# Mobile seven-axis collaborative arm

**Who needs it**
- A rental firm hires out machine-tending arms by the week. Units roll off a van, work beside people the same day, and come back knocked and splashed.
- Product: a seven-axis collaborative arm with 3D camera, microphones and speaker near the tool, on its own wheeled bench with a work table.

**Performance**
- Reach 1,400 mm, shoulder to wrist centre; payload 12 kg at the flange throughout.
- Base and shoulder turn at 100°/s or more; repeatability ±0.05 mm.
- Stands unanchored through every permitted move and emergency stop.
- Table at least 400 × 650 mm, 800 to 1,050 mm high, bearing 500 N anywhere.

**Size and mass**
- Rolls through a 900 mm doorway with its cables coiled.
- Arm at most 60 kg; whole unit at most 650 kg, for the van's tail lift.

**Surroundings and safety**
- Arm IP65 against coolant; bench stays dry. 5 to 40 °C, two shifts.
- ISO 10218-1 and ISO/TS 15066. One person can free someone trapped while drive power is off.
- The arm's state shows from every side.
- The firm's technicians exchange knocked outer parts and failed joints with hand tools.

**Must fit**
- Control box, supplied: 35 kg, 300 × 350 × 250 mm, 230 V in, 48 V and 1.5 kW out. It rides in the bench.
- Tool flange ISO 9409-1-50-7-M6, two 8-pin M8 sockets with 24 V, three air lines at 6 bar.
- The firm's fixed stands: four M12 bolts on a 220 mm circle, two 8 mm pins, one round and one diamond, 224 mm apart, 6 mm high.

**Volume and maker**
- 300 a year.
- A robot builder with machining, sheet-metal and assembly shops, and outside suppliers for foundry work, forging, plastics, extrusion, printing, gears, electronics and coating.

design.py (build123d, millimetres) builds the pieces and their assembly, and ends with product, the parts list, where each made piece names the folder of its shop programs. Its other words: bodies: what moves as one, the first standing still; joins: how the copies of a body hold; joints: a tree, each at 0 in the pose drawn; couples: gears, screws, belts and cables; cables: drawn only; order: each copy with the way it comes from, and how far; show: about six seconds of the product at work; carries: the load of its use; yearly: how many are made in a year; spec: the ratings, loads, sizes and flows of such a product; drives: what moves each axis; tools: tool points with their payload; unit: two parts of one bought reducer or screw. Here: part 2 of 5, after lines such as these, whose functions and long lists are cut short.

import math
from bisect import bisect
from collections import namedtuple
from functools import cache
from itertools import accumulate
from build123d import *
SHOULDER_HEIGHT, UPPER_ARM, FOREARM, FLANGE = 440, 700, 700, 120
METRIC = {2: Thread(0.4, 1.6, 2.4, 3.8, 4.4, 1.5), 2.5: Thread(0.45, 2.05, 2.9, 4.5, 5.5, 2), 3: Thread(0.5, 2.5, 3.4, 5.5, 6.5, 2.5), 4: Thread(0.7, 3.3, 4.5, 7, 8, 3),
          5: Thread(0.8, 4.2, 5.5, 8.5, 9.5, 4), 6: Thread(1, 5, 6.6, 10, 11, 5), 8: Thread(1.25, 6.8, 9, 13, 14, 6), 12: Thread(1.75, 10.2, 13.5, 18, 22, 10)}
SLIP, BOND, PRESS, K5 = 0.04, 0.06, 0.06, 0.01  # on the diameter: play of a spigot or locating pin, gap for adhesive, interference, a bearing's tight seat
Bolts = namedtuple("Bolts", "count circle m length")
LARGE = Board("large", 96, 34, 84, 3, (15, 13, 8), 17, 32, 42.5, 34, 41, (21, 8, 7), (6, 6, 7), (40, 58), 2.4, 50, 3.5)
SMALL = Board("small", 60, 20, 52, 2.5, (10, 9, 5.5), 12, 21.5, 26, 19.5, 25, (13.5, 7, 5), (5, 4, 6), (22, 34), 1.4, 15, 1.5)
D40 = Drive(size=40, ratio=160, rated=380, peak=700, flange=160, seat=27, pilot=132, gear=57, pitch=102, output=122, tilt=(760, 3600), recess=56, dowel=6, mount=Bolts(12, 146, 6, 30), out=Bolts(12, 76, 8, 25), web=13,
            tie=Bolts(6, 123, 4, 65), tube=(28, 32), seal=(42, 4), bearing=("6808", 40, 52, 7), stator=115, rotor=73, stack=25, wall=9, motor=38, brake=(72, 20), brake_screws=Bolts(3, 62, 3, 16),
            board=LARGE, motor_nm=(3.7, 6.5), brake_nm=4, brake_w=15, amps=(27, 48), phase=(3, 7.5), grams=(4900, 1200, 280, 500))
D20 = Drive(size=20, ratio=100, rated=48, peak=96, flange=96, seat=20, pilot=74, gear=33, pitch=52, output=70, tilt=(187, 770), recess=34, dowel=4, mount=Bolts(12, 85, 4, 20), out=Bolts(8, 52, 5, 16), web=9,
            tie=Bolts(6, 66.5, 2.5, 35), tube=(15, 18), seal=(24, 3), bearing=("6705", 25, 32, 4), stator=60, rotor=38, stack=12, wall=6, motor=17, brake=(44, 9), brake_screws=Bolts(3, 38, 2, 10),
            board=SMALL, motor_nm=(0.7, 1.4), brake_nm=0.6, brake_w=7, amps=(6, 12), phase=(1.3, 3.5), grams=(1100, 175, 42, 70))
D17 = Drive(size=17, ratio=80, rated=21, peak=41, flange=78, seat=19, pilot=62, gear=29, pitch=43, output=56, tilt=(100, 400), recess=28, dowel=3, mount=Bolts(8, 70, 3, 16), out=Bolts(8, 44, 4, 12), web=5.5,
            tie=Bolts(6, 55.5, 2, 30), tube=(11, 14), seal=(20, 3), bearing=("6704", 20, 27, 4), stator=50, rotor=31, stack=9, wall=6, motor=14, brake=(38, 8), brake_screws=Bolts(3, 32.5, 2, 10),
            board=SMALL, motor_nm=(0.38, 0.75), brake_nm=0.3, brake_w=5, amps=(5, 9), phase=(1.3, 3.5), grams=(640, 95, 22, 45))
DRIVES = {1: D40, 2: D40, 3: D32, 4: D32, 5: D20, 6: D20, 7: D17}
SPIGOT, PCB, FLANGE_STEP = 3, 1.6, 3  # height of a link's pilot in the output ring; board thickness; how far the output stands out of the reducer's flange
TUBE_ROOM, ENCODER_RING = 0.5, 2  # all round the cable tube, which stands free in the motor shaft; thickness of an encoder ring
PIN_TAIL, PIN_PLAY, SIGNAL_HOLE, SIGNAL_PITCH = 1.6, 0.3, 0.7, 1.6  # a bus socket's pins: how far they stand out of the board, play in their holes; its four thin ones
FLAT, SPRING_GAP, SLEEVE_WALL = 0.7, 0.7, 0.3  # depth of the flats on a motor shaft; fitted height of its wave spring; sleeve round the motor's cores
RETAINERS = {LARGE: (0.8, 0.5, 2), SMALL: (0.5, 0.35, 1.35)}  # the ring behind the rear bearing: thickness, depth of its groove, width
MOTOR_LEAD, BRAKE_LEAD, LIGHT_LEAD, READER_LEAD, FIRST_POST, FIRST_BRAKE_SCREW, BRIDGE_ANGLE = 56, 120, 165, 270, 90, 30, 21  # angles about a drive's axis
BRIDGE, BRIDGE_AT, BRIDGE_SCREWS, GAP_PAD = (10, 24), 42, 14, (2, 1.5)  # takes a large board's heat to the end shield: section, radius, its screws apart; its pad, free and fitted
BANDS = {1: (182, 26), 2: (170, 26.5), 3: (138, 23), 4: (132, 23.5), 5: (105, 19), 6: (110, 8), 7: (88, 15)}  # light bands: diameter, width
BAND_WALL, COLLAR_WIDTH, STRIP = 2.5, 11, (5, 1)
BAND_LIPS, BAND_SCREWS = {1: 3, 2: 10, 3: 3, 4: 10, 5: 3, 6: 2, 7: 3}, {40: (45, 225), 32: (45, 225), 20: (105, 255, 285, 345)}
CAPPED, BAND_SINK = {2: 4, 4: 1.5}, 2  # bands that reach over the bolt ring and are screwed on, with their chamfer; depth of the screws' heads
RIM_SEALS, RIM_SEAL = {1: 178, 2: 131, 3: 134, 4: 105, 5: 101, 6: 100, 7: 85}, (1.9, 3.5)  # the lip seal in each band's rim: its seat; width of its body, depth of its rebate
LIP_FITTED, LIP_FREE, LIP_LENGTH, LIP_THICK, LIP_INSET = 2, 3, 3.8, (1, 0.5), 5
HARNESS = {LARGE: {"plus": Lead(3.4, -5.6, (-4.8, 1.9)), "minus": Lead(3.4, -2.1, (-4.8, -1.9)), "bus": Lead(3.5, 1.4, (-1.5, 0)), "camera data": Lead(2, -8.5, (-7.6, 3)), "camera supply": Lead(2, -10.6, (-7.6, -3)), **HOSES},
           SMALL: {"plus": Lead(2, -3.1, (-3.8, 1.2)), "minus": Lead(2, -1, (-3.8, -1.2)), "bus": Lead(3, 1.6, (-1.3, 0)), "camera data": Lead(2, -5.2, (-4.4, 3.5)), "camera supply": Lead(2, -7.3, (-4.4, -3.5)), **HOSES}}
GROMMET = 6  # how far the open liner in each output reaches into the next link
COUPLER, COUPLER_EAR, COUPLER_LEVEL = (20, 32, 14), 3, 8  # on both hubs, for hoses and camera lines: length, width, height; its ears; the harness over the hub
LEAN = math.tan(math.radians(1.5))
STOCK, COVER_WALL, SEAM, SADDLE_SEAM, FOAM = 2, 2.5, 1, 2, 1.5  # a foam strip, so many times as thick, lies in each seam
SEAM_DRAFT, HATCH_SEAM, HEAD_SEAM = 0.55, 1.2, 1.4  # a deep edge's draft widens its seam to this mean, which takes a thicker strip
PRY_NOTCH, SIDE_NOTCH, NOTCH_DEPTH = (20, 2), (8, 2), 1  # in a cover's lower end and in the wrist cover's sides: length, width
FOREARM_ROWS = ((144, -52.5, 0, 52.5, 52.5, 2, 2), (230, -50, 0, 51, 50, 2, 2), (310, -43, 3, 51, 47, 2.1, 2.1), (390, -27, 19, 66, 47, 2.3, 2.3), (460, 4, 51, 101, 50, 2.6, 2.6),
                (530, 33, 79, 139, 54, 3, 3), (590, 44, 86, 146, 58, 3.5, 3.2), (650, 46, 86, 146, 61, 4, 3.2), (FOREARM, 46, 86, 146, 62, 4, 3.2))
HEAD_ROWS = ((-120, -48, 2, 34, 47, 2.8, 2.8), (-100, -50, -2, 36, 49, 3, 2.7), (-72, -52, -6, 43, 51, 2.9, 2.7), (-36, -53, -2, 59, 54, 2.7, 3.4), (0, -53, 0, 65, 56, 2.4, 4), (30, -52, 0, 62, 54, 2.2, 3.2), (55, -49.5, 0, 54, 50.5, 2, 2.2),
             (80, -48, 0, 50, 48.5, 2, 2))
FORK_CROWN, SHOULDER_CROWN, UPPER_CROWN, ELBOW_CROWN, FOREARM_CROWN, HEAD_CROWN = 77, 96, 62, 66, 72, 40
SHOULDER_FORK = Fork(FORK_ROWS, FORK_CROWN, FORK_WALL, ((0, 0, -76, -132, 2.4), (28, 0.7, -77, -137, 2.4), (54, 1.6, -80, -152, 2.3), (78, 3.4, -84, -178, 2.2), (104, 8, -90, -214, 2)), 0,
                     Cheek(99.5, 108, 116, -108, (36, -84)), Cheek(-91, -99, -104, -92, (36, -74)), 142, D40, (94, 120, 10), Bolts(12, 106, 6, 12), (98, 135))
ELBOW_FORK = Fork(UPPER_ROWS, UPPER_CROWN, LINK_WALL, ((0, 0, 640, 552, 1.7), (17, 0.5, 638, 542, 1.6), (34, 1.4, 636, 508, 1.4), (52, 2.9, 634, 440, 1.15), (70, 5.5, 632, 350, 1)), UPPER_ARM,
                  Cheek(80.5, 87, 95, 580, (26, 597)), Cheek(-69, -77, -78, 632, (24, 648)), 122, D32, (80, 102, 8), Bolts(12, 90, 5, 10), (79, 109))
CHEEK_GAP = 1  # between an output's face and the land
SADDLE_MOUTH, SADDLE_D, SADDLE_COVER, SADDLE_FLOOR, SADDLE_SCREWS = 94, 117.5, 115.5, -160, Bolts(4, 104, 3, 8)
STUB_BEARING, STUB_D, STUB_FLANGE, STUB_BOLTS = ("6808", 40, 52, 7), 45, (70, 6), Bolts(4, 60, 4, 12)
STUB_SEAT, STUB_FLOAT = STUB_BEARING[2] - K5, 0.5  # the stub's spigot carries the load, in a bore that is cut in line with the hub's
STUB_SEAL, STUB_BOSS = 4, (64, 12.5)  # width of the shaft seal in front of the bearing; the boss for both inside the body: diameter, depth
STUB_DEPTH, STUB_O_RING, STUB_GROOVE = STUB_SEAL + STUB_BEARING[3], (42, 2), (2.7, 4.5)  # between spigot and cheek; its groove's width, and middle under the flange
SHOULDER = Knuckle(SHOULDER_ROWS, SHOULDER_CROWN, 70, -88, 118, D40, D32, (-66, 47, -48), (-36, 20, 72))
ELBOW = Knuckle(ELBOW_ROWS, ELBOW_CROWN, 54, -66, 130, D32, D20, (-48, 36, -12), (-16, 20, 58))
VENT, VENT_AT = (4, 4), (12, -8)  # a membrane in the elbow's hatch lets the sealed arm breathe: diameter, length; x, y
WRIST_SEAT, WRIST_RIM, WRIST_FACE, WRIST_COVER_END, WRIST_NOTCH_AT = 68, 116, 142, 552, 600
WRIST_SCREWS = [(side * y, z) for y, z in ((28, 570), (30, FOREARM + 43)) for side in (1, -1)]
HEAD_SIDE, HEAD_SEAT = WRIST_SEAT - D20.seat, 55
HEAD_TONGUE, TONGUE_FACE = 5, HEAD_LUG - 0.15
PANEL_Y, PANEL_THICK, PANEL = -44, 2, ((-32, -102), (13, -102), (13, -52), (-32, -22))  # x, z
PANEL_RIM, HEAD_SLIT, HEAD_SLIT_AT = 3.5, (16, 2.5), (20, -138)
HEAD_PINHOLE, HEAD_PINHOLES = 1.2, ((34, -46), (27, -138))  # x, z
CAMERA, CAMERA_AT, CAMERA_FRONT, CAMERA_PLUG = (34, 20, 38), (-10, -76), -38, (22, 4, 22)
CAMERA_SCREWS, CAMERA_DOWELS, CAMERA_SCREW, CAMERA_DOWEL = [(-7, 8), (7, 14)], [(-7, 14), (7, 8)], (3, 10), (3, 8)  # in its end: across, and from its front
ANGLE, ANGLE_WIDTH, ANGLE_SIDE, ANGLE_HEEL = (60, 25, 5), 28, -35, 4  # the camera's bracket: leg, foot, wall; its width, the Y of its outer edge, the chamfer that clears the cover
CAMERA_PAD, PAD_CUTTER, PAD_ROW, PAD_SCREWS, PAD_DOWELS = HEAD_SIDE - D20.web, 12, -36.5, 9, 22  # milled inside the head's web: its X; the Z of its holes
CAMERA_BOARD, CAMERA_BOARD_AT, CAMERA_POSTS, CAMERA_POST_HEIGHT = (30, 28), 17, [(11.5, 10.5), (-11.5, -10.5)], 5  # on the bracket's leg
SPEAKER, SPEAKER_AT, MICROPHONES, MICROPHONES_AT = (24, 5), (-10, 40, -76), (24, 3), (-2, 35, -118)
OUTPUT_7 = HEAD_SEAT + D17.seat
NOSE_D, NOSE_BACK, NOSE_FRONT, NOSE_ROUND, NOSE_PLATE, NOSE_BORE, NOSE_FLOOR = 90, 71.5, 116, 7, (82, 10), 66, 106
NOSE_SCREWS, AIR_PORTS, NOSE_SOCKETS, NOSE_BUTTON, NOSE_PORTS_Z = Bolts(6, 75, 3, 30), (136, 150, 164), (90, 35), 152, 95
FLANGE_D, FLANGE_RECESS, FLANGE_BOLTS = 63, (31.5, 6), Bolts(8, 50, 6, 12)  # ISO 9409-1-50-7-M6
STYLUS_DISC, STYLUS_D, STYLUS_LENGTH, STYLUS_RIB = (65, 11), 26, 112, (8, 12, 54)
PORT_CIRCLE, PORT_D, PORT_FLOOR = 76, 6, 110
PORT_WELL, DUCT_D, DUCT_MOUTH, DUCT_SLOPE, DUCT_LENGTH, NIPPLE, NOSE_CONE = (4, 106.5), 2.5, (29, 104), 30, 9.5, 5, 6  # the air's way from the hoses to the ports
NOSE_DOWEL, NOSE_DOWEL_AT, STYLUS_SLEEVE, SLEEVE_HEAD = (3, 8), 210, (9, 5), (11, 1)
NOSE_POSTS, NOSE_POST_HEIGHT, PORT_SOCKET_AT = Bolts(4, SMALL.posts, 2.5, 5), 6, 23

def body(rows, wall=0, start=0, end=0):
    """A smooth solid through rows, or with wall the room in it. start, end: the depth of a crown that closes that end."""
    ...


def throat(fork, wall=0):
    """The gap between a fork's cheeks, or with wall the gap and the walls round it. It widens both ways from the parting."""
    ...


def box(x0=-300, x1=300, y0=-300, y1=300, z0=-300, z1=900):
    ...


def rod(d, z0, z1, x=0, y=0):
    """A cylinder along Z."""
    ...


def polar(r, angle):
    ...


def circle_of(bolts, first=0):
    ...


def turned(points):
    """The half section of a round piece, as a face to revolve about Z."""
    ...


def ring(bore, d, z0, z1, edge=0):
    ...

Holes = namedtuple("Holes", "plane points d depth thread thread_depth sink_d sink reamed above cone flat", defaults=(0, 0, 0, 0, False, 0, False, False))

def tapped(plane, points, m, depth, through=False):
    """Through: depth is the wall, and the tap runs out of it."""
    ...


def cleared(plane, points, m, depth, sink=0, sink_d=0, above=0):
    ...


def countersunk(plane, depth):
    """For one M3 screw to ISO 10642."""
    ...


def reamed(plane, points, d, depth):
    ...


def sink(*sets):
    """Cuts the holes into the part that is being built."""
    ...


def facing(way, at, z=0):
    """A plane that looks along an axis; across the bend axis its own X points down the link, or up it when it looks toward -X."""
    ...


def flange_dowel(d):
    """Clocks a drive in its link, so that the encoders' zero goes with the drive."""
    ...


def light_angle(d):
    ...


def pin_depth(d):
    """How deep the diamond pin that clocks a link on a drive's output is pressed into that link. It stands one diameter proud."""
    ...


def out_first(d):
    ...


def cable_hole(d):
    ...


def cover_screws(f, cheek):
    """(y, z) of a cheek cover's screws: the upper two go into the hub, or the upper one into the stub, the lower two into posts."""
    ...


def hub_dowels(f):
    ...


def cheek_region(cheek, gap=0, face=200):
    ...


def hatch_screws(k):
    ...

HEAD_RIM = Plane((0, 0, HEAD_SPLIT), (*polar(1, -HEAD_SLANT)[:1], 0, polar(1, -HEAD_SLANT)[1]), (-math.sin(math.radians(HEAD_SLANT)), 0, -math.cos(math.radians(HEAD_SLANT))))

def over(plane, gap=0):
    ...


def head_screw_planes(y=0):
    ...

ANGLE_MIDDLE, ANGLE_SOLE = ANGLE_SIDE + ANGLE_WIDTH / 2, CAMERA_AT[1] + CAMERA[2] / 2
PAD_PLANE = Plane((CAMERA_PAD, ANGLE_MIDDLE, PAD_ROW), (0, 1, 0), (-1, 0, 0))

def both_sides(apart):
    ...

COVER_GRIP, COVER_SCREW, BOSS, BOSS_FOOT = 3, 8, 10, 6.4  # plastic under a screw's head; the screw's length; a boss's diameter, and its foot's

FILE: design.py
Shell = namedtuple("Shell", "outside inside rim seats notches", defaults=[()])  # seats: the planes on which its bosses bear


def drafted(plane, d, height, lean=LEAN / 2):
    return Solid.make_cone(d / 2, d / 2 + lean * height, height, plane)


def slab(plane, w, h, height, lean=LEAN / 2):
    """A block on a plane that widens as it rises."""
    return Solid.make_loft([Wire.make_rect(w + 2 * lean * z, h + 2 * lean * z, plane.offset(z)) for z in (0, height)], ruled=True)


def shell(skin, lining, region, inner_region, rim, seats, webs=()):
    """The part of a skin that lies in region, and the room under it."""
    with BuildPart() as outside:
        add(skin)
        add(region, mode=Mode.INTERSECT, clean=False)
    with BuildPart() as inside:
        add(lining)
        add(inner_region, mode=Mode.INTERSECT, clean=False)
        add([drafted(plane, BOSS, 70) for plane in (*seats, *webs)], mode=Mode.SUBTRACT, clean=False)
    return Shell(outside.part, inside.part, rim, seats)


def screw_pockets(seats):
    """For each screw: its hole, and the drafted counterbore for its head."""
    hole, head = METRIC[3].clear / 2, METRIC[3].head / 2 + 0.25
    pocket = Solid.revolve(turned([(0, 0), (hole, 0), (hole, COVER_GRIP), (head, COVER_GRIP), (head + 70 * LEAN / 2, COVER_GRIP + 70), (0, COVER_GRIP + 70)]), 360, Axis.Z)
    return [pocket.moved(seat.location * Rot(0, 0, 37)) for seat in seats]


def feet(s, d=BOSS_FOOT):
    """Under the bosses that reach below the rim."""
    return [drafted(seat, d, gap) for seat in s.seats for gap in [(s.rim.origin - seat.origin).dot(seat.z_dir)] if gap > 0.01]


def make_cover(s):
    with BuildPart() as cover:
        add([s.outside, *feet(s)], clean=False)
        add([s.inside, *screw_pockets(s.seats), *s.notches], mode=Mode.SUBTRACT, clean=False)
    return cover.part


def seam_edges(seam=SEAM):
    """From the casting, the two faces of a seam's foam strip, which is drawn as thick as when it is free."""
    squeeze = (FOAM - 1) * seam / 2
    return -squeeze, seam + squeeze


def make_strip(skin, lining, region, inner_region, covered):
    """The wall of a skin in region, as far as it is not covered."""
    with BuildPart() as strip:
        add(skin)
        add(region, mode=Mode.INTERSECT, clean=False)
        add([*lining.intersect(inner_region).solids(), covered], mode=Mode.SUBTRACT, clean=False)
    return strip.part


def outermost(s, point, way):
    return max((p for p, _ in s.outside.find_intersection_points(Axis(point, way))), key=Vector(way).dot)


def with_pry_notch(s, end):
    """In the middle of a cover's lower end."""
    (length, width), edge = PRY_NOTCH, end + SEAM
    floor = outermost(s, (0, 0, edge + 0.1), (1, 0, 0)).X - NOTCH_DEPTH
    return s._replace(outside=s.outside - box(x0=floor, y0=-length / 2, y1=length / 2, z0=end, z1=edge + width))


def side_plane(x, y=0, z=0):
    return Plane((x, y, z), (0, 1, 0), (math.copysign(1, x), 0, 0))


def cheek_seats(f, cheek):
    upper, lower = cover_screws(f, cheek)
    x = cheek.pad + f.hub[2] if cheek is f.thick else cheek.pad - STUB_FLANGE[1]
    return [side_plane(x, *p) for p in upper] + [side_plane(cheek.rim, *p) for p in lower]


def cheek_skins(f):
    return body(f.rows, end=f.crown), body(f.rows, COVER_WALL, end=f.crown)


def cheek_shell(f, cheek):
    regions = [cheek_region(cheek, SEAM, x) for x in (f.face, f.face - COVER_WALL)]
    s = shell(*cheek_skins(f), *regions, side_plane(cheek.rim).offset(SEAM), cheek_seats(f, cheek))
    return with_pry_notch(s, cheek.end) if cheek is f.thick else s


def make_cheek_cover(f, cheek):
    return make_cover(cheek_shell(f, cheek))


def make_cheek_strip(f, cheek):
    under, above = seam_edges()
    return make_strip(*cheek_skins(f), cheek_region(cheek, under, f.face), cheek_region(cheek, -SEAM, f.face - COVER_WALL), cheek_region(cheek, above))


WRIST_SEATS = [side_plane(WRIST_RIM, *p) for p in WRIST_SCREWS]


def wrist_skins():
    return body(FOREARM_ROWS, end=FOREARM_CROWN), body(FOREARM_ROWS, COVER_WALL, end=FOREARM_CROWN)


def wrist_region(gap, face=200):
    return box(WRIST_RIM + gap, face, z0=WRIST_COVER_END + gap)


def wrist_shell():
    rim, (length, width) = WRIST_RIM + SEAM, SIDE_NOTCH
    s = shell(*wrist_skins(), wrist_region(SEAM, WRIST_FACE), wrist_region(SEAM, WRIST_FACE - COVER_WALL), side_plane(rim), WRIST_SEATS)
    floor = outermost(s, (rim + width / 2, 0, WRIST_NOTCH_AT), (0, 1, 0)).Y - NOTCH_DEPTH
    notches = [box(WRIST_RIM, rim + width, side * floor, side * (floor + 5), WRIST_NOTCH_AT - length / 2, WRIST_NOTCH_AT + length / 2) for side in (1, -1)]
    return with_pry_notch(s, WRIST_COVER_END)._replace(notches=notches)


def make_wrist_cover():
    return make_cover(wrist_shell())


def make_wrist_strip():
    under, above = seam_edges()
    return make_strip(*wrist_skins(), wrist_region(under, WRIST_FACE), wrist_region(-SEAM, WRIST_FACE - COVER_WALL), wrist_region(above))


def hatch_seats(k, out=0):
    return [Plane((x, y + math.copysign(out, y), k.hatch[2]), (1, 0, 0), (0, 0, -1)) for x, y in hatch_screws(k)]


def hatch_skins(k):
    return body(k.rows, start=k.crown), body(k.rows, COVER_WALL, start=k.crown)


def hatch_region(k, gap, end_gap, draft=0):
    x0, x1, z = k.hatch
    return slab(Plane(((x0 + x1) / 2, 0, z - gap), (1, 0, 0), (0, 0, -1)), x1 - x0 - 2 * end_gap, 300, k.crown, -math.tan(math.radians(draft)))


def vent_plane():
    top = min(p.Z for p, _ in hatch_skins(ELBOW)[0].find_intersection_points(Axis((*VENT_AT, 0), (0, 0, -1))))
    return Plane((*VENT_AT, round(top, 1)), (1, 0, 0), (0, 0, -1))


def hatch_shell(k):
    region = hatch_region(k, SEAM, SEAM, SEAM_DRAFT)
    s = shell(*hatch_skins(k), region, region, facing("-Z", k.hatch[2] - SEAM), hatch_seats(k), hatch_seats(k, 4))
    return s._replace(outside=s.outside - (drafted(vent_plane().offset(-VENT[1]), VENT[0], 2 * VENT[1], 0.001) - s.inside)) if k is ELBOW else s


def make_hatch(k):
    return make_cover(hatch_shell(k))


def make_hatch_strip(k):
    under, above = (hatch_region(k, *gaps) for gaps in zip(seam_edges(), seam_edges(HATCH_SEAM)))
    return make_strip(*hatch_skins(k), under, hatch_region(k, -SEAM, -SEAM), above)


SADDLE_SEATS = [Plane((*p, SADDLE_FLOOR)) for p in circle_of(SADDLE_SCREWS, 45)]


def saddle_shell():
    rim, d = facing("+Z", SADDLE_FLOOR + SADDLE_SEAM), SADDLE_COVER
    skin, lining = (box(-70, 70, -70, 70, SADDLE_FLOOR - 5, -100) - throat(SHOULDER_FORK, wall) for wall in (0, COVER_WALL))
    return shell(skin, lining, drafted(rim, d, 55, -LEAN / 2), drafted(rim, d - 2 * COVER_WALL, 55, -LEAN / 2), rim, SADDLE_SEATS)


def make_saddle_cover():
    return make_cover(saddle_shell())


def make_saddle_strip():
    return make_ring(SADDLE_COVER - 2 * COVER_WALL, SADDLE_COVER, *[SADDLE_FLOOR + z for z in seam_edges(SADDLE_SEAM)])


# ---------------------------------------------------------------- the head's two shells, bonded at Y = 0
def panel_outline(grow=0):
    with BuildSketch(Plane.XZ.offset(-PANEL_Y)) as outline:
        Polygon(*PANEL, align=None)
        fillet(outline.vertices(), 7)
        if grow:
            offset(amount=grow)
    return outline.sketch


def panel_recess(grow, y):
    return Solid.make_loft([panel_outline(grow + LEAN / 2 * out).wire().moved(Pos(0, y - PANEL_Y - out, 0)) for out in (0, 30)], ruled=True)


def head_shell(side):
    """side -1 has the camera's window behind the panel, side 1 holds the speaker and the microphones."""
    (x, z), (w, _, h), front, lean = CAMERA_AT, CAMERA, PANEL_Y + PANEL_THICK, math.degrees(LEAN / 2)
    at = lambda x, y, z: Plane((x, y, z), (1, 0, 0), (0, side, 0))
    beyond = [box(y1=0) if side > 0 else box(y0=0), box(z1=SEAM).moved(HEAD_RIM.location * Rot(-side * SEAM_DRAFT, 0, 0))]
    flat = lambda x: box(x0=0).moved(Pos(x, 0, 0) * Rot(0, 0, side * lean))
    roots = [plane.offset(-HEAD_TONGUE) for plane in head_screw_planes(TONGUE_FACE) if plane.origin.Y * side > 0]
    along = lambda plane, shift: Plane(plane.origin + HEAD_RIM.z_dir * shift, plane.x_dir, plane.z_dir)
    under = [slab(along(root, 1.5).offset(-abs(root.origin.Y)), 12, 15, abs(root.origin.Y), -LEAN / 2) for root in roots]
    rings = [at(*SPEAKER_AT), at(*MICROPHONES_AT)] if side > 0 else []
    with BuildPart() as inside:
        add(body(HEAD_ROWS, COVER_WALL, start=HEAD_CROWN))
        add([*beyond, flat(HEAD_SIDE - COVER_WALL)], mode=Mode.SUBTRACT, clean=False)
        add([slab(along(root, 8), 10, 6, 30) for root in roots] + [drafted(p, SPEAKER[0] + 2, 30) - drafted(p, SPEAKER[0] - 3, 30, -LEAN / 2) for p in rings], mode=Mode.SUBTRACT, clean=False)
        if side < 0:
            add(panel_recess(COVER_WALL, front + 2), mode=Mode.SUBTRACT, clean=False)
        add(under, clean=False)
    with BuildPart() as outside:
        add(body(HEAD_ROWS, start=HEAD_CROWN))
        add([*beyond, flat(HEAD_SIDE)], mode=Mode.SUBTRACT, clean=False)
        add(under + [slab(along(root, 1.5), 10, 13, HEAD_TONGUE, -LEAN / 2) for root in roots], clean=False)
        holes = [drafted(root, 4, 6, 0.001) for root in roots]  # for the inserts; then the grilles
        holes += [drafted(p.shift_origin(p.from_local_coords(q)), 2, 30) for p in rings for q in [(0, 0), *[polar(6, 60 * k) for k in range(6)]]]
        if side > 0:
            holes += (slab(at(HEAD_SLIT_AT[0], 0, HEAD_SLIT_AT[1]), *HEAD_SLIT, 60) - body(HEAD_ROWS, NOTCH_DEPTH, start=HEAD_CROWN)).solids()
        else:
            holes += [panel_recess(0.3, front), slab(at(x, front + 2.5, z), w, h, 3.5)]
            holes += [pit for u, v in HEAD_PINHOLES for pit in (drafted(at(u, 0, v), HEAD_PINHOLE, 60) - body(HEAD_ROWS, NOTCH_DEPTH, start=HEAD_CROWN)).solids()]
        add(holes, mode=Mode.SUBTRACT, clean=False)
    return Shell(outside.part, inside.part.intersect(outside.part).solids()[0], at(0, 0, 0), [])


def make_head_shell(side):
    return make_cover(head_shell(side))


def make_head_strip():
    under, above = seam_edges(HEAD_SEAM)
    regions = [over(HEAD_RIM, z) - box(x0=x) for z, x in ((under, HEAD_SIDE), (-SEAM, HEAD_SIDE - COVER_WALL))]
    return make_strip(body(HEAD_ROWS, start=HEAD_CROWN), body(HEAD_ROWS, COVER_WALL, start=HEAD_CROWN), *regions, over(HEAD_RIM, above))


# ================================================================ a drive, about Z, its output face at Z = 0 and its motor below
Stack = namedtuple("Stack", "wave cup wall stack shield brake ring reader outer board top")


def stack(d):
    """Heights at which a drive's parts begin, from the wave generator back to the top of the board."""
    wall = -d.gear - d.wall
    brake = wall - d.motor - d.wall
    ring_at = brake - d.brake[1] - 0.5
    reader = ring_at - ENCODER_RING - 0.5
    outer = reader - PCB - 0.5
    board = outer - ENCODER_RING - d.board.room
    return Stack(2.5 - d.gear + round(0.4 * d.size), 2.5 - d.gear, wall, wall - (d.motor - d.stack) / 2, wall - d.motor, brake, ring_at, reader, outer, board, board - PCB)


def large(d):
    return d.board is LARGE


def o_ring(d):
    return d.pitch + 4, 1.5 if d is D40 else 1


def race(d):
    """Radius, height and half diagonal of the crossed rollers."""
    return d.output / 2 + 0.15, -(d.seat + 2) / 2, d.output / 22


def flange_holes(d):
    thick = d.seat - FLANGE_STEP
    return [cleared(facing("+Z", -FLANGE_STEP), circle_of(d.mount), d.mount.m, thick, thick - mount_grip(d))]


def mount_grip(d):
    return d.mount.length - {6: 12, 5: 9, 4: 7, 3: 6}[d.mount.m]


def radial(r, angle, z):
    """A plane that looks outward at that place on a cylinder."""
    return Plane((*polar(r, angle), z), (0, 0, 1), (*polar(1, angle), 0))


def band_screw_height(d):
    return -FLANGE_STEP - BAND_LIPS[4] / 2 if large(d) else BANDS[6][1] + COLLAR_WIDTH / 2 - d.seat


def band_threads(d):
    return [tapped(radial(d.flange / 2, a, band_screw_height(d)), [(0, 0)], 3, 6) for a in BAND_SCREWS.get(d.size, ())]


def make_bearing_flange(d):
    """The reducer's fixed ring with the crossed rollers."""
    (r, z, k), seal, top = race(d), d.output / 2 + 2.5, -FLANGE_STEP
    with BuildPart() as flange:
        revolve(turned([(r + 0.15, -d.seat), (d.flange / 2, -d.seat), (d.flange / 2, top, 0.5), (seal, top), (seal, top - 3), (r + 0.15, top - 3), (r + 0.15, z + k), (r - k + 0.15, z), (r + 0.15, z - k)]), Axis.Z)
        sink(*flange_holes(d), *band_threads(d), Holes(Plane((*flange_dowel(d), -d.seat), z_dir=(0, 0, -1)), [(0, 0)], d.dowel + SLIP / 2, d.dowel + 0.5, flat=True))
        add(box(d.mount.circle / 2 - 1.6, d.flange, -1.6, 1.6).rotate(Axis.Z, light_angle(d)), mode=Mode.SUBTRACT)
    return flange.part


def output_threads(d):
    return [tapped(Plane.XY, circle_of(d.out, out_first(d)), d.out.m, d.out.length - d.web + 1.5)]


def make_output_ring(d):
    (r, z, k), hole, rim = race(d), (d.tube[1] + 1 + BOND) / 2, d.output / 2
    with BuildPart() as output:
        revolve(turned([(hole, 4 - d.seat), (rim, 4 - d.seat), (rim, z - k + 0.25), (r - k + 0.1, z), (rim, z + k - 0.25), (rim, 0, 0.4), (d.recess / 2, 0, 0.4), (d.recess / 2, -SPIGOT - 0.5),
                        (hole + 1.6, -SPIGOT - 0.5), (hole + 1.6, -SPIGOT - 2), (hole, -SPIGOT - 2)]), Axis.Z)
        sink(*output_threads(d), Holes(Plane.XY, [(d.out.circle / 2, 0)], d.dowel, d.dowel + 2, flat=True))
    return output.part


def tie_threads(d):
    return [tapped(facing("-Z", -d.gear), circle_of(d.tie), d.tie.m, d.tie.length - 2 * d.wall - d.motor + 1)]


def make_circular_spline(d):
    (spigot, cord), teeth = o_ring(d), d.pitch / 2 + 0.2
    with BuildPart() as spline:
        revolve(turned([(teeth + 1, -d.seat), (teeth + 1, stack(d).wave), (teeth, stack(d).wave), (teeth, 2.2 - d.gear), (spigot / 2, 2.2 - d.gear), (spigot / 2, 0.8 * cord - d.gear),
                        (spigot / 2 + 1.3 * cord, 0.8 * cord - d.gear), (spigot / 2 + 1.3 * cord, -d.gear), ((d.pilot - SLIP) / 2, -d.gear, 0.5), ((d.pilot - SLIP) / 2, -d.seat)]), Axis.Z)
        sink(*tie_threads(d))
    return spline.part


def make_flexspline(d):
    r, hub, top = d.pitch / 2, d.tube[1] / 2 + 1, 4 - d.seat
    with BuildPart() as cup:
        revolve(turned([(hub, top), (0.62 * r, top), (0.62 * r, top - 1), (r, top - 1, 0.8), (r, stack(d).cup), (r - 0.9, stack(d).cup), (r - 0.9, top - 1.9), (0.62 * r, top - 1.9), (0.62 * r, top - 3), (hub, top - 3)]), Axis.Z)
    return cup.part


def shaft_end(d):
    """Diameter of both ends of the motor shaft, and the width over their four flats."""
    return d.bearing[1] - 1, d.bearing[1] - 1 - 2 * FLAT


def shaft_nose(d):
    """The shaft ends short of the wave generator's face, and the seal round the cable tube sits against it."""
    return stack(d).wave - d.seal[1]


def bore_for_shaft(d, top=0):
    """Cuts the bore with four flats by which a hub sits on the shaft's end."""
    size, flats = shaft_end(d)
    half = (flats + BOND) / 2
    add(rod(size + BOND, stack(d).top, top).intersect(box(-half, half, -half, half)), mode=Mode.SUBTRACT)


def make_wave_generator(d):
    s, r = stack(d), d.pitch / 2 - 1
    with BuildPart() as wave:
        revolve(turned([(0, s.cup), (0.8 * r, s.cup), (0.8 * r, s.cup + 1), (0.92 * r, s.cup + 1), (0.92 * r, s.cup), (r, s.cup), (r, s.wave, 0.4), (0.92 * r, s.wave), (0.92 * r, s.wave - 1),
                        (0.8 * r, s.wave - 1), (0.8 * r, s.wave), (d.seal[0] / 2, s.wave, 0.3), (d.seal[0] / 2, shaft_nose(d)), (0, shaft_nose(d))]), Axis.Z)
        bore_for_shaft(d, shaft_nose(d))
    return wave.part


def make_shaft_seal(shaft, outside, back, front):
    """Its lip leans toward the front."""
    r, rim, lip = shaft / 2, outside / 2 + 0.1, shaft / 2 - 0.3
    with BuildPart() as seal:
        revolve(turned([(rim, front), (rim - 1, front), (rim - 1, back + 1), (r + 1.2, back + 1), (r + 0.5, front - 0.4), (lip, front - 0.4), (lip, front - 1), (r + 0.6, back), (rim, back)]), Axis.Z)
    return seal.part


def make_tube_seal(d):
    """Keeps the grease in the reducer's cup; its lip runs on the cable tube."""
    return make_shaft_seal(d.tube[1], d.seal[0], shaft_nose(d), stack(d).wave)


def make_ring(bore, d, z0, z1, edge=0):
    with BuildPart() as part:
        revolve(ring(bore, d, z0, z1, edge), Axis.Z)
    return part.part


def make_lip_seal(d):
    r, top = d.output / 2, -FLANGE_STEP
    with BuildPart() as seal:
        revolve(turned([(r + 2.5, top), (r + 0.5, top), (r + 0.5, top - 0.8), (r - 0.15, top - 1.8), (r - 0.15, top - 2.2), (r + 1.6, top - 1), (r + 1.6, top - 3), (r + 2.5, top - 3)]), Axis.Z)
    return seal.part


def make_o_ring(bore, cord):
    with BuildPart() as seal:
        Torus((bore + cord) / 2, cord / 2)
    return seal.part


def make_bearing(bearing, inner):
    """One ring of a sealed thin-section ball bearing, on Z = 0; the outer one with its balls, which run in the inner one's groove."""
    _, bore, d, width = bearing
    split, lip, mid, k = bore / 2 + (d - bore) / 6, d / 2 - (d - bore) / 6, width / 2, (d - bore) / 12
    groove = lambda r: [(r, mid - k), (r - k, mid), (r, mid + k)]
    with BuildPart() as part:
        revolve(turned([(bore / 2, 0, 0.2), (split, 0), *groove(split), (split, width), (bore / 2, width, 0.2)] if inner else
                       [(split + 0.05, 0.4), *groove(split + 0.05), (split + 0.05, width - 0.4), (lip, width - 0.4), (lip, width), (d / 2, width, 0.2), (d / 2, 0, 0.2), (lip, 0), (lip, 0.4)]), Axis.Z)
    return part.part


def bearing_lip(d):
    return (d.bearing[2] - (4 if large(d) else 2.4)) / 2


def housing_outline(d):
    """The front bearing floats in it, on the wave spring."""
    s, r, seat, spigot = stack(d), (d.pilot - 1) / 2, d.bearing[2] / 2, (o_ring(d)[0] - SLIP) / 2
    floor = s.wall + d.bearing[3] + SPRING_GAP
    return [(bearing_lip(d), 2 - d.gear), (spigot, 2 - d.gear, 0.4), (spigot, -d.gear), (r, -d.gear, 0.4), (r, s.shield, 0.4), (d.stator / 2, s.shield, 0.4), (d.stator / 2, s.stack), (d.stator / 2 - 1.5, s.stack),
            (d.stator / 2 - 1.5, s.wall), (seat, s.wall, 0.4), (seat, floor), (bearing_lip(d), floor)]


def housing_holes(d):
    return [cleared(facing("-Z", stack(d).shield), circle_of(d.tie), d.tie.m, d.wall + d.motor)]


def make_motor_housing(d):
    with BuildPart() as housing:
        revolve(turned(housing_outline(d)), Axis.Z)
        sink(*housing_holes(d))
    return housing.part


def rear_bearing_front(d):
    return stack(d).brake + d.bearing[3]


def shield_outline(d):
    """Its spigot centres it in the housing. The rear bearing locates the shaft both ways: the brake's face holds its outer ring against the shield's lip."""
    s, r, seat, spigot = stack(d), (d.pilot - 1) / 2, d.bearing[2] / 2, (d.stator - SLIP) / 2
    end, floor = s.stack - d.stack - 0.1, rear_bearing_front(d)
    return [(bearing_lip(d), floor), (bearing_lip(d), s.shield), (spigot - 1.5, s.shield), (spigot - 1.5, end), (spigot, end, 0.4), (spigot, s.shield), (r, s.shield, 0.4), (r, s.brake, 0.4), (seat, s.brake, 0.4), (seat, floor)]


def posts(board):
    return circle_of(Bolts(3, board.posts, board.m, 0), FIRST_POST)


def bite(d):
    """How far the brake's screws and the standoffs go into the end shield."""
    return 5 if large(d) else 3.5


def motor_lead_at(d):
    return polar(min(d.board.motor_at, d.stator / 2 - 3.6), MOTOR_LEAD)


BRIDGE_PLACE, BRIDGE_POINTS = Rot(0, 0, BRIDGE_ANGLE) * Pos(BRIDGE_AT, 0), [(0, side * BRIDGE_SCREWS / 2) for side in (1, -1)]


def shield_holes(d):
    back, flip = facing("-Z", stack(d).brake), lambda points: [(-x, y) for x, y in points]
    bridge = [tuple((BRIDGE_PLACE * Pos(*p)).position)[:2] for p in BRIDGE_POINTS] * large(d)
    return [cleared(back, circle_of(d.tie), d.tie.m, d.wall), tapped(back, flip(posts(d.board) + bridge), d.board.m, bite(d) + 0.5),
            tapped(back, flip(circle_of(d.brake_screws, FIRST_BRAKE_SCREW)), d.brake_screws.m, bite(d) + 0.8), Holes(back, flip([motor_lead_at(d)]), d.phase[1], d.wall + (d.motor - d.stack) / 2 + 0.5)]


def make_end_shield(d):
    with BuildPart() as shield:
        revolve(turned(shield_outline(d)), Axis.Z)
        sink(*shield_holes(d))
    return shield.part


def rotor_seat(d):
    return d.bearing[1] + (4 if large(d) else 2.5)


def retainer_groove(d):
    """Behind the rear bearing's inner ring: the radius of its floor, and its two walls."""
    thick, depth, _ = RETAINERS[d.board]
    return d.bearing[1] / 2 - depth, stack(d).brake, stack(d).brake - thick - 0.05


def flat_ends(d):
    """Heights at which the flats end: at the wave generator's shoulder, and clear of the brake disc."""
    return stack(d).cup, brake_disc(d)[1] + 0.4


def shaft_outline(d, grind=0):
    """A shoulder each for wave generator, bearings, rotor and encoder ring. grind: stock on the seats of the bearings."""
    s, r, hole, back = stack(d), d.bearing[1] / 2, d.tube[1] / 2 + TUBE_ROOM, stack(d).ring - ENCODER_RING
    seat, rotor, neck, rear, end = r + K5 / 2 + grind, rotor_seat(d) / 2, flat_ends(d)[1], rear_bearing_front(d), r - 1 - SLIP / 2
    return [(hole, shaft_nose(d)), (r - 0.5, shaft_nose(d), 0.3), (r - 0.5, s.cup), (seat, s.cup), (seat, s.wall), (rotor, s.wall), (rotor, s.wall - 0.6), (rotor + 1, s.wall - 0.6), (rotor + 1, s.stack + 0.5),
            (rotor, s.stack + 0.5), (rotor, rear), (seat, rear), (seat, neck + 0.5), (r - 0.5, neck), (r - 0.5, s.ring), (end, s.ring), (end, back, 0.2), (hole, back, 0.3)]


def make_motor_shaft(d):
    (front, rear), (floor, *walls) = flat_ends(d), retainer_groove(d)
    with BuildPart() as shaft:
        revolve(turned(shaft_outline(d)), Axis.Z)
        revolve(ring(2 * floor, d.pilot, *walls), Axis.Z, mode=Mode.SUBTRACT)
        add([box(x0=shaft_end(d)[1] / 2, z0=z0, z1=z1).rotate(Axis.Z, 90 * k) for k in range(4) for z0, z1 in ((front, 0), (stack(d).top, rear))], mode=Mode.SUBTRACT)
    return shaft.part


def make_retainer(d):
    (thick, _, width), (floor, front, _) = RETAINERS[d.board], retainer_groove(d)
    with BuildPart() as retainer:
        revolve(ring(2 * floor, 2 * (floor + width), front - thick, front), Axis.Z)
        add(box(x0=0, y0=-width, y1=width), mode=Mode.SUBTRACT)
    return retainer.part

def tube_outline(d):
    hole, r, step, top, end = d.tube[0] / 2, d.tube[1] / 2, stack(d).outer, -SPIGOT - 0.5, (d.tube[1] - 1 - SLIP) / 2
    return [(hole, top, 0.5), (r + 2, top), (r + 2, top - 1.5), (r + 0.5, top - 1.5), (r + 0.5, 4 - d.seat), (r, 3 - d.seat), (r, step), (end, step), (end, step - ENCODER_RING, 0.2), (hole, step - ENCODER_RING, 0.5)]


def make_cable_tube(d):
    with BuildPart() as tube:
        revolve(turned(tube_outline(d)), Axis.Z)
    return tube.part


def make_stator(d):
    s, r, gap = stack(d), (d.stator - BOND) / 2, d.rotor / 2
    back = s.stack - d.stack
    with BuildPart() as stator:
        revolve(turned([(gap, s.stack), (gap + 1, s.stack), (gap + 1, s.wall - 0.5, 1), (r - 2, s.wall - 0.5, 1), (r - 2, s.stack), (r, s.stack), (r, back), (r - 2, back), (r - 2, s.shield + 0.5, 1),
                        (gap + 1, s.shield + 0.5, 1), (gap + 1, back), (gap, back)]), Axis.Z)
        with BuildSketch(Plane.XY.offset(s.shield)):  # the gaps between its twelve coils
            with PolarLocations(gap + (r - gap) / 4, 12, MOTOR_LEAD + 15):
                Rectangle(r - gap, 1.5)
        extrude(amount=d.motor, mode=Mode.SUBTRACT)
    return stator.part


def make_rotor(d):
    s = stack(d)
    with BuildPart() as rotor:
        revolve(ring(rotor_seat(d) + BOND, d.rotor - 1, s.stack - d.stack - 0.5, s.stack + 0.5), Axis.Z)
        with BuildSketch(Plane.XY.offset(s.shield)):  # the gaps between its ten magnets
            with PolarLocations(d.rotor / 2, 10):
                Rectangle(4, 1.2)
        extrude(amount=d.motor, mode=Mode.SUBTRACT)
    return rotor.part


def brake_disc(d):
    """Radius, and the heights of its two faces."""
    plate, thick = (3.2, 1.8) if large(d) else (2.4, 1.2)
    return d.brake_screws.circle / 2 - d.brake_screws.m - 0.5, stack(d).brake - plate, stack(d).brake - plate - thick


def make_brake(d):
    """Its face touches the bearing's outer ring only."""
    s, (disc, top, low), hole = stack(d), brake_disc(d), d.bearing[1] / 2 + (2.5 if large(d) else 1.8)
    back = s.brake - d.brake[1]
    with BuildPart() as brake:
        revolve(turned([(hole, s.brake), (d.brake[0] / 2, s.brake), (d.brake[0] / 2, back, 0.3), (hole, back), (hole, low - 0.1), (disc + 0.4, low - 0.1), (disc + 0.4, top + 0.1), (hole, top + 0.1)]), Axis.Z)
        sink(cleared(Plane((0, 0, back), (1, 0, 0), (0, 0, -1)), circle_of(d.brake_screws, -FIRST_BRAKE_SCREW), d.brake_screws.m, d.brake[1], d.brake[1] - d.brake_screws.length + bite(d)))
    return brake.part


def make_brake_disc(d):
    """Slides on the shaft's flats, so that the armature clamps it on the counter plate: both faces brake, and no force reaches the bearings."""
    (disc, top, low), hub = brake_disc(d), shaft_end(d)[0] / 2 + 1.6
    with BuildPart() as part:
        revolve(turned([(0, top), (disc, top), (disc, low), (hub, low), (hub, low - 4), (0, low - 4)]), Axis.Z)
        bore_for_shaft(d)
    return part.part


def make_wave_spring(d):
    """Drawn flat, a tenth into the bearing's outer ring."""
    return make_ring(2 * bearing_lip(d) + 0.2, d.bearing[2] - 0.6, -0.1, SPRING_GAP)


def bridge_length(d):
    return stack(d).brake - stack(d).board - GAP_PAD[1]


def bridge_screw(d):
    return 5 * (int(bridge_length(d)) // 5)


def bridge_holes(d):
    return [cleared(facing("+Z", bridge_length(d)), BRIDGE_POINTS, 3, bridge_length(d), bridge_length(d) - bridge_screw(d) + bite(d) - 0.5)]


def make_heat_bridge(d):
    """Stands on the end shield, at Z = 0."""
    with BuildPart() as bridge:
        Box(*BRIDGE, bridge_length(d), align=(Align.CENTER, Align.CENTER, Align.MIN))
        sink(*bridge_holes(d))
    return bridge.part


def make_gap_pad():
    with BuildPart() as pad:
        Box(*BRIDGE, GAP_PAD[0], align=(Align.CENTER, Align.CENTER, Align.MIN))
    return pad.part


def make_lead_sleeve(d):
    """Lines the end shield's hole for the motor's cores."""
    return make_ring(d.phase[1] - 2 * SLEEVE_WALL, d.phase[1] - BOND, 0, d.wall)


def make_grommet(d):
    """A smooth, open liner where the harness leaves a drive's output: it grips nothing, so the leads twist over their whole length."""
    hole, r, floor = d.tube[0] / 2, (cable_hole(d) + PRESS) / 2, -SPIGOT - 0.5
    with BuildPart() as grommet:
        revolve(turned([(hole, floor, 0.3), (r, floor, 0.3), (r, GROMMET), (hole, GROMMET, 0.7)]), Axis.Z)
    return grommet.part


def ring_d(d):
    return d.board.reader[1] - 6


def make_motor_ring(d):
    """Both encoder rings are bonded against shoulders with a retaining compound that lets go when warmed."""
    return make_ring(d.bearing[1] - 2, ring_d(d), stack(d).ring - ENCODER_RING, stack(d).ring)


def make_output_encoder_ring(d):
    return make_ring(d.tube[1] - 1, ring_d(d), stack(d).outer - ENCODER_RING, stack(d).outer)


def make_led_ring(d):
    return make_ring(d.flange + BOND, d.flange + 2 * STRIP[1], 0, STRIP[0])


def reader_height(board):
    return PCB + 0.5 + ENCODER_RING + board.room


def make_encoder_reader(board):
    """Reads each ring at two opposite places, which cancels its run-out; its three sleeves carry the servo board."""
    with BuildPart() as reader:
        with BuildSketch():
            Circle(board.reader[1] / 2)
            with PolarLocations(board.posts / 4, 3, FIRST_POST):
                Rectangle(board.posts / 2, 2 * board.m)
            Circle(board.reader[0] / 2, mode=Mode.SUBTRACT)
        extrude(amount=-PCB)
        with BuildSketch():
            with Locations(*posts(board)):
                Circle(board.m + 0.2)
        extrude(amount=-reader_height(board))
        sink(cleared(Plane.XY, posts(board), board.m, reader_height(board)))
    return reader.part


def make_standoff(m, length, stud):
    """Hexagonal, a stud below Z = 0 and a thread in its top."""
    with BuildPart() as standoff:
        with BuildSketch():
            RegularPolygon(m - 0.25, 6, major_radius=False)
        extrude(amount=length)
        Cylinder(m / 2, stud, align=(Align.CENTER, Align.CENTER, Align.MAX))
        with Locations((0, 0, length)):
            Hole(m / 2, min(length - 1, 9))
    return standoff.part


def socket_pins(board):
    """Of a bus socket, about its middle: (x, y, hole) of plus, minus and the four thin poles between them."""
    return [(0, side * 0.3 * board.socket[0], board.pin) for side in (1, -1)] + [(i * SIGNAL_PITCH / 2, j * SIGNAL_PITCH / 2, SIGNAL_HOLE) for i in (-1, 1) for j in (1, -1)]


def bus_pins(board, sockets):
    """Of the socket at the bore, and of the one at the rim."""
    deep = board.socket[1]
    return [(at + x, y, hole) for at in (board.plug_in + deep / 2, deep / 2 - board.plug_out)[:sockets] for x, y, hole in socket_pins(board)]


def motor_pins(board):
    return [(p.X, p.Y, board.pin) for k in (-1, 0, 1) for p in [Vector(polar(board.motor_at, -MOTOR_LEAD)) + Vector(polar(k * board.motor_socket[0] / 3, 90 - MOTOR_LEAD))]]


def make_board(board, holes, pins):
    with BuildPart() as part:
        with BuildSketch():
            Circle(board.d / 2)
            Circle(board.bore / 2, mode=Mode.SUBTRACT)
            with Locations(*holes):
                Circle(board.m / 2 + 0.1, mode=Mode.SUBTRACT)
            for x, y, hole in pins:
                with Locations((x, y)):
                    Circle(hole / 2, mode=Mode.SUBTRACT)
        extrude(amount=PCB)
    return part.part


def make_servo_board(board):
    """Its parts' side looks away from the motor, so Y is the drive's -Y."""
    return make_board(board, [(x, -y) for x, y in posts(board)], bus_pins(board, 2) + motor_pins(board))


def make_tool_board():
    return make_board(SMALL, circle_of(NOSE_POSTS, 45), bus_pins(SMALL, 1))


def make_connector(size, pins=()):
    """A keyed board socket with its plug, on Z = 0; the leads leave toward -X."""
    w, deep, h = size
    with BuildPart() as connector:
        Box(deep * 0.6, w, h, align=(Align.MAX, Align.CENTER, Align.MIN))
        with Locations((-deep * 0.6, 0, 0.3)):
            Box(deep * 0.4, w - 1, h - 0.6, align=(Align.MAX, Align.CENTER, Align.MIN))
        with Locations((-deep * 0.55, 0, h - 0.3)):
            Box(deep * 0.3, w / 4, 0.6, mode=Mode.SUBTRACT)
        for x, y, hole in pins:
            add(rod(hole - PIN_PLAY, -PCB - PIN_TAIL, 0, x - deep / 2, y))
    return connector.part


def rebate(axis, hole, top):
    """The seat of the rim seal, from the rim down to the bore."""
    return [(RIM_SEALS[axis] / 2, top, 0.2), (RIM_SEALS[axis] / 2, top - RIM_SEAL[1]), (hole, top - RIM_SEAL[1])]


def band_outline(axis):
    d, (outside, width), lip = DRIVES[axis], BANDS[axis], BAND_LIPS[axis]
    r, hole, mouth, under = outside / 2, d.flange / 2 + 0.15, RIM_SEALS[axis] / 2, d.seat - FLANGE_STEP + 0.1
    if axis in CAPPED:
        return [(r - BAND_WALL, 0), (r, 0), (r, width, CAPPED[axis]), (mouth, width), (mouth, under), (hole, under), (hole, under - lip, 0.4), (r - BAND_WALL, under - lip)]
    rim = [(r - BAND_WALL, width)] if axis == 6 else rebate(axis, r - BAND_WALL, width)
    return [(hole, 0, 0.4), (r, 0), (r, width, 0.4), *rim, (r - BAND_WALL, lip), (hole, lip)]


def make_rim_seal(axis):
    """Closes a joint's gap against water and dust. Its lip leans outward onto a milled or turned face of the next link, well inside any cast edge, and is drawn
    half way between free and fitted. The last one stands beside the flange, under the nose's skirt. Z = 0 is the drive's seat."""
    d, rim, stop = DRIVES[axis], RIM_SEALS[axis] / 2 + 0.1, DRIVES[axis].seat - FLANGE_STEP
    inside, floor = rim - RIM_SEAL[0], BANDS[axis][1] + COLLAR_WIDTH * (axis == 6) - RIM_SEAL[1]
    if axis in CAPPED:
        face, root, sole = d.seat + CHEEK_GAP, d.output / 2 + 0.5, [(rim, stop)]
    elif axis == 7:
        face, root, sole = NOSE_BACK - HEAD_SEAT, d.flange / 2 + 0.7, [(rim, floor)]
    else:
        face, root, sole = d.seat, d.flange / 2 - LIP_INSET, [(inside, stop), (inside, floor + 0.4), (rim, floor + 0.4)]
    top, high = face - LIP_FITTED, (LIP_FITTED + LIP_FREE) / 2
    tip = root + math.sqrt(LIP_LENGTH ** 2 - high ** 2)
    with BuildPart() as seal:
        revolve(turned([(root, sole[0][1]), *sole, (rim, top), (root + LIP_THICK[0], top), (tip + LIP_THICK[1], top + high), (tip, top + high), (root, top)]), Axis.Z)
    return seal.part


def strip_height(axis):
    return 3.5 if axis in CAPPED else BAND_LIPS[axis] + 0.5


def band_holes(axis):
    d, outside = DRIVES[axis], BANDS[axis][0]
    return [cleared(radial(outside / 2, a, band_screw_height(d) + d.seat), [(0, 0)], 3, (outside - d.flange) / 2, BAND_SINK, above=1) for a in BAND_SCREWS[d.size]]


def collar_holes():
    return [countersunk(radial(BANDS[6][0] / 2, a, COLLAR_WIDTH / 2), (BANDS[6][0] - D20.flange) / 2) for a in BAND_SCREWS[D20.size]]


def make_light_band(axis):
    with BuildPart() as band:
        revolve(turned(band_outline(axis)), Axis.Z)
        if axis in CAPPED:
            sink(*band_holes(axis))
    return band.part


def collar_outline():
    r, hole = BANDS[6][0] / 2, D20.flange / 2 + 0.1
    return [(hole, 0, 0.4), (r, 0, 0.3), (r, COLLAR_WIDTH, 0.4), *rebate(6, hole, COLLAR_WIDTH)]


def make_wrist_collar():
    with BuildPart() as collar:
        revolve(turned(collar_outline()), Axis.Z)
        sink(*collar_holes())
    return collar.part


# ================================================================ hubs, stubs and the nose: turned aluminium
def pilot_outline(d):
    r = (d.recess - SLIP) / 2
    return [(cable_hole(d) / 2, -SPIGOT, 0.5), (r, -SPIGOT, 0.4), (r, 0)]


def hub_shoulder(f):
    return f.thick.pad - f.land[0] + CHEEK_GAP


def hub_outline(f):
    d, (size, flange, thick), z = f.drive, f.hub, hub_shoulder(f)
    dish = (d.out.circle - METRIC[d.out.m].sink) / 2 - 3
    return [*pilot_outline(d), ((size - SLIP) / 2, 0, 0.5), ((size - SLIP) / 2, z), (flange / 2, z), (flange / 2, z + thick, 0.5), (dish, z + thick, 0.5), (dish, 6), (cable_hole(d) / 2, 6, 1)]


def plate_holes(d, top):
    return [cleared(facing("+Z", top), circle_of(d.out, out_first(d)), d.out.m, top, top - d.web), reamed(facing("-Z", 0), [(-d.out.circle / 2, 0)], d.dowel, pin_depth(d))]


def coupler_screws(f):
    return [polar(f.hub_bolts.circle / 2, a) for a in (30, -30)]


def hub_holes(f):
    top, b = hub_shoulder(f) + f.hub[2], f.hub_bolts
    return [*plate_holes(f.drive, top), cleared(facing("+Z", top), circle_of(b, 15), b.m, f.hub[2], b.m), tapped(facing("+Z", top), [polar(b.circle / 2, a) for a in (150, 210)] + coupler_screws(f), 3, f.hub[2], True),
            reamed(facing("+Z", top), hub_dowels(f), b.m + SLIP, f.hub[2] + 0.5)]


def make_hub(f):
    """Joins a drive's output to the thick cheek, from outside"""
    with BuildPart() as hub:
        revolve(turned(hub_outline(f)), Axis.Z)
        sink(*hub_holes(f))
    return hub.part


def make_line_coupler():
    """Parts the three hoses and both camera lines, and clamps the supply and the bus beside them. Its slots suit both hubs"""
    near, far = (coupler_screws(f)[0][1] for f in (ELBOW_FORK, SHOULDER_FORK))
    with BuildPart() as coupler:
        Box(*COUPLER, align=(Align.CENTER, Align.CENTER, Align.MIN))
        with BuildSketch():
            SlotCenterToCenter(2 * far, 8, rotation=90)
            with Locations((0, (near + far) / 2), (0, -(near + far) / 2)):
                SlotCenterToCenter(far - near, METRIC[3].clear, rotation=90, mode=Mode.SUBTRACT)
        extrude(amount=COUPLER_EAR)
        plus, bus = HARNESS[LARGE]["plus"], HARNESS[LARGE]["bus"]
        with BuildSketch(Plane.YZ):
            with Locations(((plus.lane + bus.lane) / 2, COUPLER_LEVEL)):
                SlotCenterToCenter(bus.lane - plus.lane, bus.d)
        extrude(amount=COUPLER[0], both=True, mode=Mode.SUBTRACT)
    return coupler.part


STUB_LENGTH = SHOULDER.end + STUB_SEAL - SHOULDER_FORK.thin.pad - STUB_FLOAT


def stub_outline():
    r, nose, end, hole = (STUB_D - SLIP) / 2, (STUB_BEARING[1] - 0.02) / 2, -STUB_LENGTH - STUB_FLOAT - STUB_BEARING[3] - 0.5, 15
    return [(hole, end), (nose, end, 0.5), (nose, -STUB_LENGTH), (r, -STUB_LENGTH, 0.5), (r, 0), (STUB_FLANGE[0] / 2, 0), (STUB_FLANGE[0] / 2, STUB_FLANGE[1], 0.4), (hole, STUB_FLANGE[1], 0.4)]


def stub_groove():
    """For the O-ring: the radius of its floor, and its two walls."""
    width, at = STUB_GROOVE
    return STUB_O_RING[0] / 2, width / 2 - at, -width / 2 - at


def stub_holes():
    top = facing("+Z", STUB_FLANGE[1])
    return [cleared(top, circle_of(STUB_BOLTS, 45), STUB_BOLTS.m, STUB_FLANGE[1]), tapped(top, [(STUB_BOLTS.circle / 2, 0)], 3, STUB_FLANGE[1], True)]


def make_stub():
    """Carries the thin cheek's bearing, and the shaft seal's lip runs on its spigot"""
    floor, *walls = stub_groove()
    with BuildPart() as stub:
        revolve(turned(stub_outline()), Axis.Z)
        revolve(ring(2 * floor, STUB_FLANGE[0], *walls), Axis.Z, mode=Mode.SUBTRACT)
        sink(*stub_holes())
    return stub.part


PLATE_DOWEL = polar(NOSE_SCREWS.circle / 2, NOSE_DOWEL_AT - 180)  # the plate lies half a turn from the nose


def nose_plate_outline():
    r, thick = (NOSE_PLATE[0] - SLIP) / 2, NOSE_PLATE[1]
    return [*pilot_outline(D17), (r, 0, 0.4), (r, thick, 0.5), (cable_hole(D17) / 2, thick, 1)]


def nose_plate_holes():
    top = facing("+Z", NOSE_PLATE[1])
    return [*plate_holes(D17, NOSE_PLATE[1]), tapped(top, circle_of(NOSE_SCREWS), 3, 6.5), tapped(top, circle_of(NOSE_POSTS, 45), NOSE_POSTS.m, 5),
            reamed(top, [PLATE_DOWEL], NOSE_DOWEL[0], NOSE_DOWEL[1] / 2)]


def make_nose_plate():
    with BuildPart() as plate:
        revolve(turned(nose_plate_outline()), Axis.Z)
        sink(*nose_plate_holes())
    return plate.part


NOSE_SHOULDER = OUTPUT_7 + NOSE_PLATE[1]
NOSE_SCREW_SEAT = NOSE_SHOULDER + NOSE_SCREWS.length - 5


def nose_outline():
    """The rim at NOSE_FRONT is rounded."""
    r, recess = NOSE_D / 2, FLANGE_RECESS[0] / 2
    return [(0, NOSE_FLOOR), (NOSE_BORE / 2, NOSE_FLOOR, NOSE_CONE), (NOSE_BORE / 2, NOSE_SHOULDER), (NOSE_PLATE[0] / 2, NOSE_SHOULDER), (NOSE_PLATE[0] / 2, NOSE_BACK, 0.5), (r, NOSE_BACK, 0.5), (r, NOSE_FRONT),
            (FLANGE_D / 2, NOSE_FRONT), (FLANGE_D / 2, FLANGE, 0.5), (recess, FLANGE, 0.5), (recess, FLANGE - FLANGE_RECESS[1]), (0, FLANGE - FLANGE_RECESS[1])]


def nose_holes():
    face, front, ring_of, ports = facing("+Z", FLANGE), facing("+Z", NOSE_FRONT), circle_of(FLANGE_BOLTS, 45), [polar(PORT_CIRCLE / 2, a) for a in AIR_PORTS]
    return [tapped(face, ring_of[1:], 6, 9), reamed(face, ring_of[:1], 6, 8), cleared(front, circle_of(NOSE_SCREWS), 3, NOSE_FRONT - NOSE_SHOULDER, NOSE_FRONT - NOSE_SCREW_SEAT),
            Holes(front, ports, PORT_D, NOSE_FRONT - PORT_FLOOR, flat=True), Holes(front, ports, PORT_WELL[0], NOSE_FRONT - PORT_WELL[1], flat=True),
            reamed(facing("-Z", NOSE_SHOULDER), [polar(NOSE_SCREWS.circle / 2, 180 - NOSE_DOWEL_AT)], NOSE_DOWEL[0] + SLIP, NOSE_DOWEL[1] / 2 + 0.5)]


def duct_mouth(angle):
    """On the cone in the nose, looking back along the drilling that leads to an air port."""
    out, up = polar(1, DUCT_SLOPE)
    return Plane((*polar(DUCT_MOUTH[0], angle), DUCT_MOUTH[1]), (*polar(1, angle + 90), 0), (*polar(-out, angle), -up))


def nose_ducts():
    return [Holes(duct_mouth(a), [(0, 0)], DUCT_D, DUCT_LENGTH, above=1) for a in AIR_PORTS]


def nose_ports():
    """M8 x 1 for the two sockets and the button."""
    return [Holes(radial(NOSE_D / 2, a, NOSE_PORTS_Z), [(0, 0)], 7, 16.5, 8, 14.5) for a in (*NOSE_SOCKETS, NOSE_BUTTON)]


def make_nose():
    with BuildPart() as nose:
        revolve(turned(nose_outline()), Axis.Z)
        fillet(nose.edges().filter_by(GeomType.CIRCLE).filter_by(lambda e: abs(e.radius - NOSE_D / 2) < 0.01).sort_by(Axis.Z)[-1], NOSE_ROUND)
        sink(*nose_holes(), *nose_ports(), *nose_ducts())
    return nose.part


def make_port_fitting(button):
    """An M8 socket to IEC 61076-2-104 or a button, screwed in up to Z = 0."""
    with BuildPart() as fitting:
        Cylinder(4, 13, align=(Align.CENTER, Align.CENTER, Align.MAX))
        with BuildSketch():
            RegularPolygon(5.5, 6, major_radius=False)
        extrude(amount=2.5)
        Cylinder(3.5 if button else 4, 7 if button else 5, align=(Align.CENTER, Align.CENTER, Align.MIN))
        if not button:
            with Locations((0, 0, 5), *[(*polar(2.2, 360 * k / 7), 5) for k in range(7)]):
                Hole(0.4, 3)
    return fitting.part


def make_stylus():
    (d, thick), (rib, wide, long) = STYLUS_DISC, STYLUS_RIB
    with BuildPart() as stylus:
        Cylinder(d / 2, thick, align=(Align.CENTER, Align.CENTER, Align.MIN))
        Cylinder(FLANGE_RECESS[0] / 2 - 0.25, 4, align=(Align.CENTER, Align.CENTER, Align.MAX))
        Cylinder(STYLUS_D / 2, STYLUS_LENGTH, align=(Align.CENTER, Align.CENTER, Align.MIN))
        chamfer(stylus.edges().group_by(Axis.Z)[0] + stylus.edges().group_by(Axis.Z)[-1], 0.8)
        add(box(0, STYLUS_D / 2 + rib, -wide / 2, wide / 2, STYLUS_LENGTH - 6 - long, STYLUS_LENGTH - 6).rotate(Axis.Z, -45))
        with Locations((0, 0, STYLUS_LENGTH)):
            Hole(6, 30)  # holds a pen or probe
        add(rod(STYLUS_D - 5, -4, STYLUS_LENGTH - 20), mode=Mode.SUBTRACT)
        sink(Holes(facing("+Z", thick), circle_of(FLANGE_BOLTS)[::2], STYLUS_SLEEVE[0] + 0.2, thick + 0.5, sink_d=SLEEVE_HEAD[0] + 0.4, sink=thick - STYLUS_SLEEVE[1] + SLEEVE_HEAD[1]))
    return stylus.part


def make_stylus_sleeve():
    """Takes a screw's preload off the plastic."""
    (d, high), (head, thick), hole = STYLUS_SLEEVE, SLEEVE_HEAD, METRIC[6].clear / 2
    with BuildPart() as sleeve:
        revolve(turned([(hole, 0), (d / 2, 0, 0.3), (d / 2, high - thick), (head / 2, high - thick), (head / 2, high), (hole, high)]), Axis.Z)
    return sleeve.part


def make_panel():
    with BuildPart() as panel:
        extrude(panel_outline(), PANEL_THICK, dir=(0, 1, 0))
    return panel.part


def panel_rim_outline():
    return panel_outline() - panel_outline(-PANEL_RIM)


def make_panel_rim():
    with BuildPart() as rim:
        extrude(panel_rim_outline(), PANEL_THICK, dir=(0, -1, 0))
    return rim.part


def camera_holes():
    end = facing("+Z", CAMERA[2] / 2)
    return [tapped(end, CAMERA_SCREWS, CAMERA_SCREW[0], 6), Holes(end, CAMERA_DOWELS, CAMERA_DOWEL[0] + SLIP / 2, CAMERA_DOWEL[1] / 2 + 0.5, flat=True)]


def make_camera():
    """Two lenses and a projector, toward -Y; on its back, the plug for all its leads."""
    w, deep, h = CAMERA
    with BuildPart() as camera:
        Box(w, deep, h, align=(Align.CENTER, Align.MIN, Align.CENTER))
        fillet(camera.edges().filter_by(Axis.Y), 3)
        with Locations((0, deep, 0)):
            Box(*CAMERA_PLUG, align=(Align.CENTER, Align.MIN, Align.CENTER))
        with Locations(Plane.XZ):
            with Locations((0, -11), (0, 0), (0, 11)):
                Hole(4, 2)
        sink(*camera_holes())
    return camera.part


# In the head: the bracket's corner; the top of its leg, over the camera and under the board.
ANGLE_PLACE = Plane((CAMERA_PAD, ANGLE_SIDE, ANGLE_SOLE), (-1, 0, 0), (0, 1, 0)).location
OVER_CAMERA, UNDER_BOARD = (Plane((x, y, ANGLE_SOLE + ANGLE[2])) for x, y in ((CAMERA_AT[0], CAMERA_FRONT), (CAMERA_BOARD_AT, ANGLE_MIDDLE)))


def camera_bracket_holes():
    wall, (m, _), (d, _) = ANGLE[2], CAMERA_SCREW, CAMERA_DOWEL
    foot, leg, posts = (Plane(ANGLE_PLACE.inverse() * plane.location) for plane in (PAD_PLANE.offset(wall), OVER_CAMERA, UNDER_BOARD))
    return [cleared(foot, both_sides(PAD_SCREWS), m, wall), reamed(foot, both_sides(PAD_DOWELS), d + SLIP / 2, wall + 0.5),
            cleared(leg, CAMERA_SCREWS, m, wall), reamed(leg, CAMERA_DOWELS, d, wall + 0.5), tapped(posts, CAMERA_POSTS, SMALL.m, wall, True)]


def make_camera_bracket():
    """Holds the camera to the head's casting on dowels, and takes its 3 W there at 11 K"""
    leg, foot, wall = ANGLE
    with BuildPart() as bracket:
        with BuildSketch():
            Polygon((0, 0), (leg, 0), (leg, wall), (wall, wall), (wall, foot), (0, foot), align=None)
        extrude(amount=ANGLE_WIDTH)
        chamfer(bracket.edges().filter_by(Axis.Z).sort_by_distance((0, 0, 0))[0], ANGLE_HEEL)
        sink(*camera_bracket_holes())
    return bracket.part


def make_camera_board():
    """Makes the camera's 5 V beside it"""
    with BuildPart() as board:
        with BuildSketch():
            Rectangle(*CAMERA_BOARD)
            with Locations(*CAMERA_POSTS):
                Circle(SMALL.m / 2 + 0.1, mode=Mode.SUBTRACT)
        extrude(amount=PCB)
    return board.part
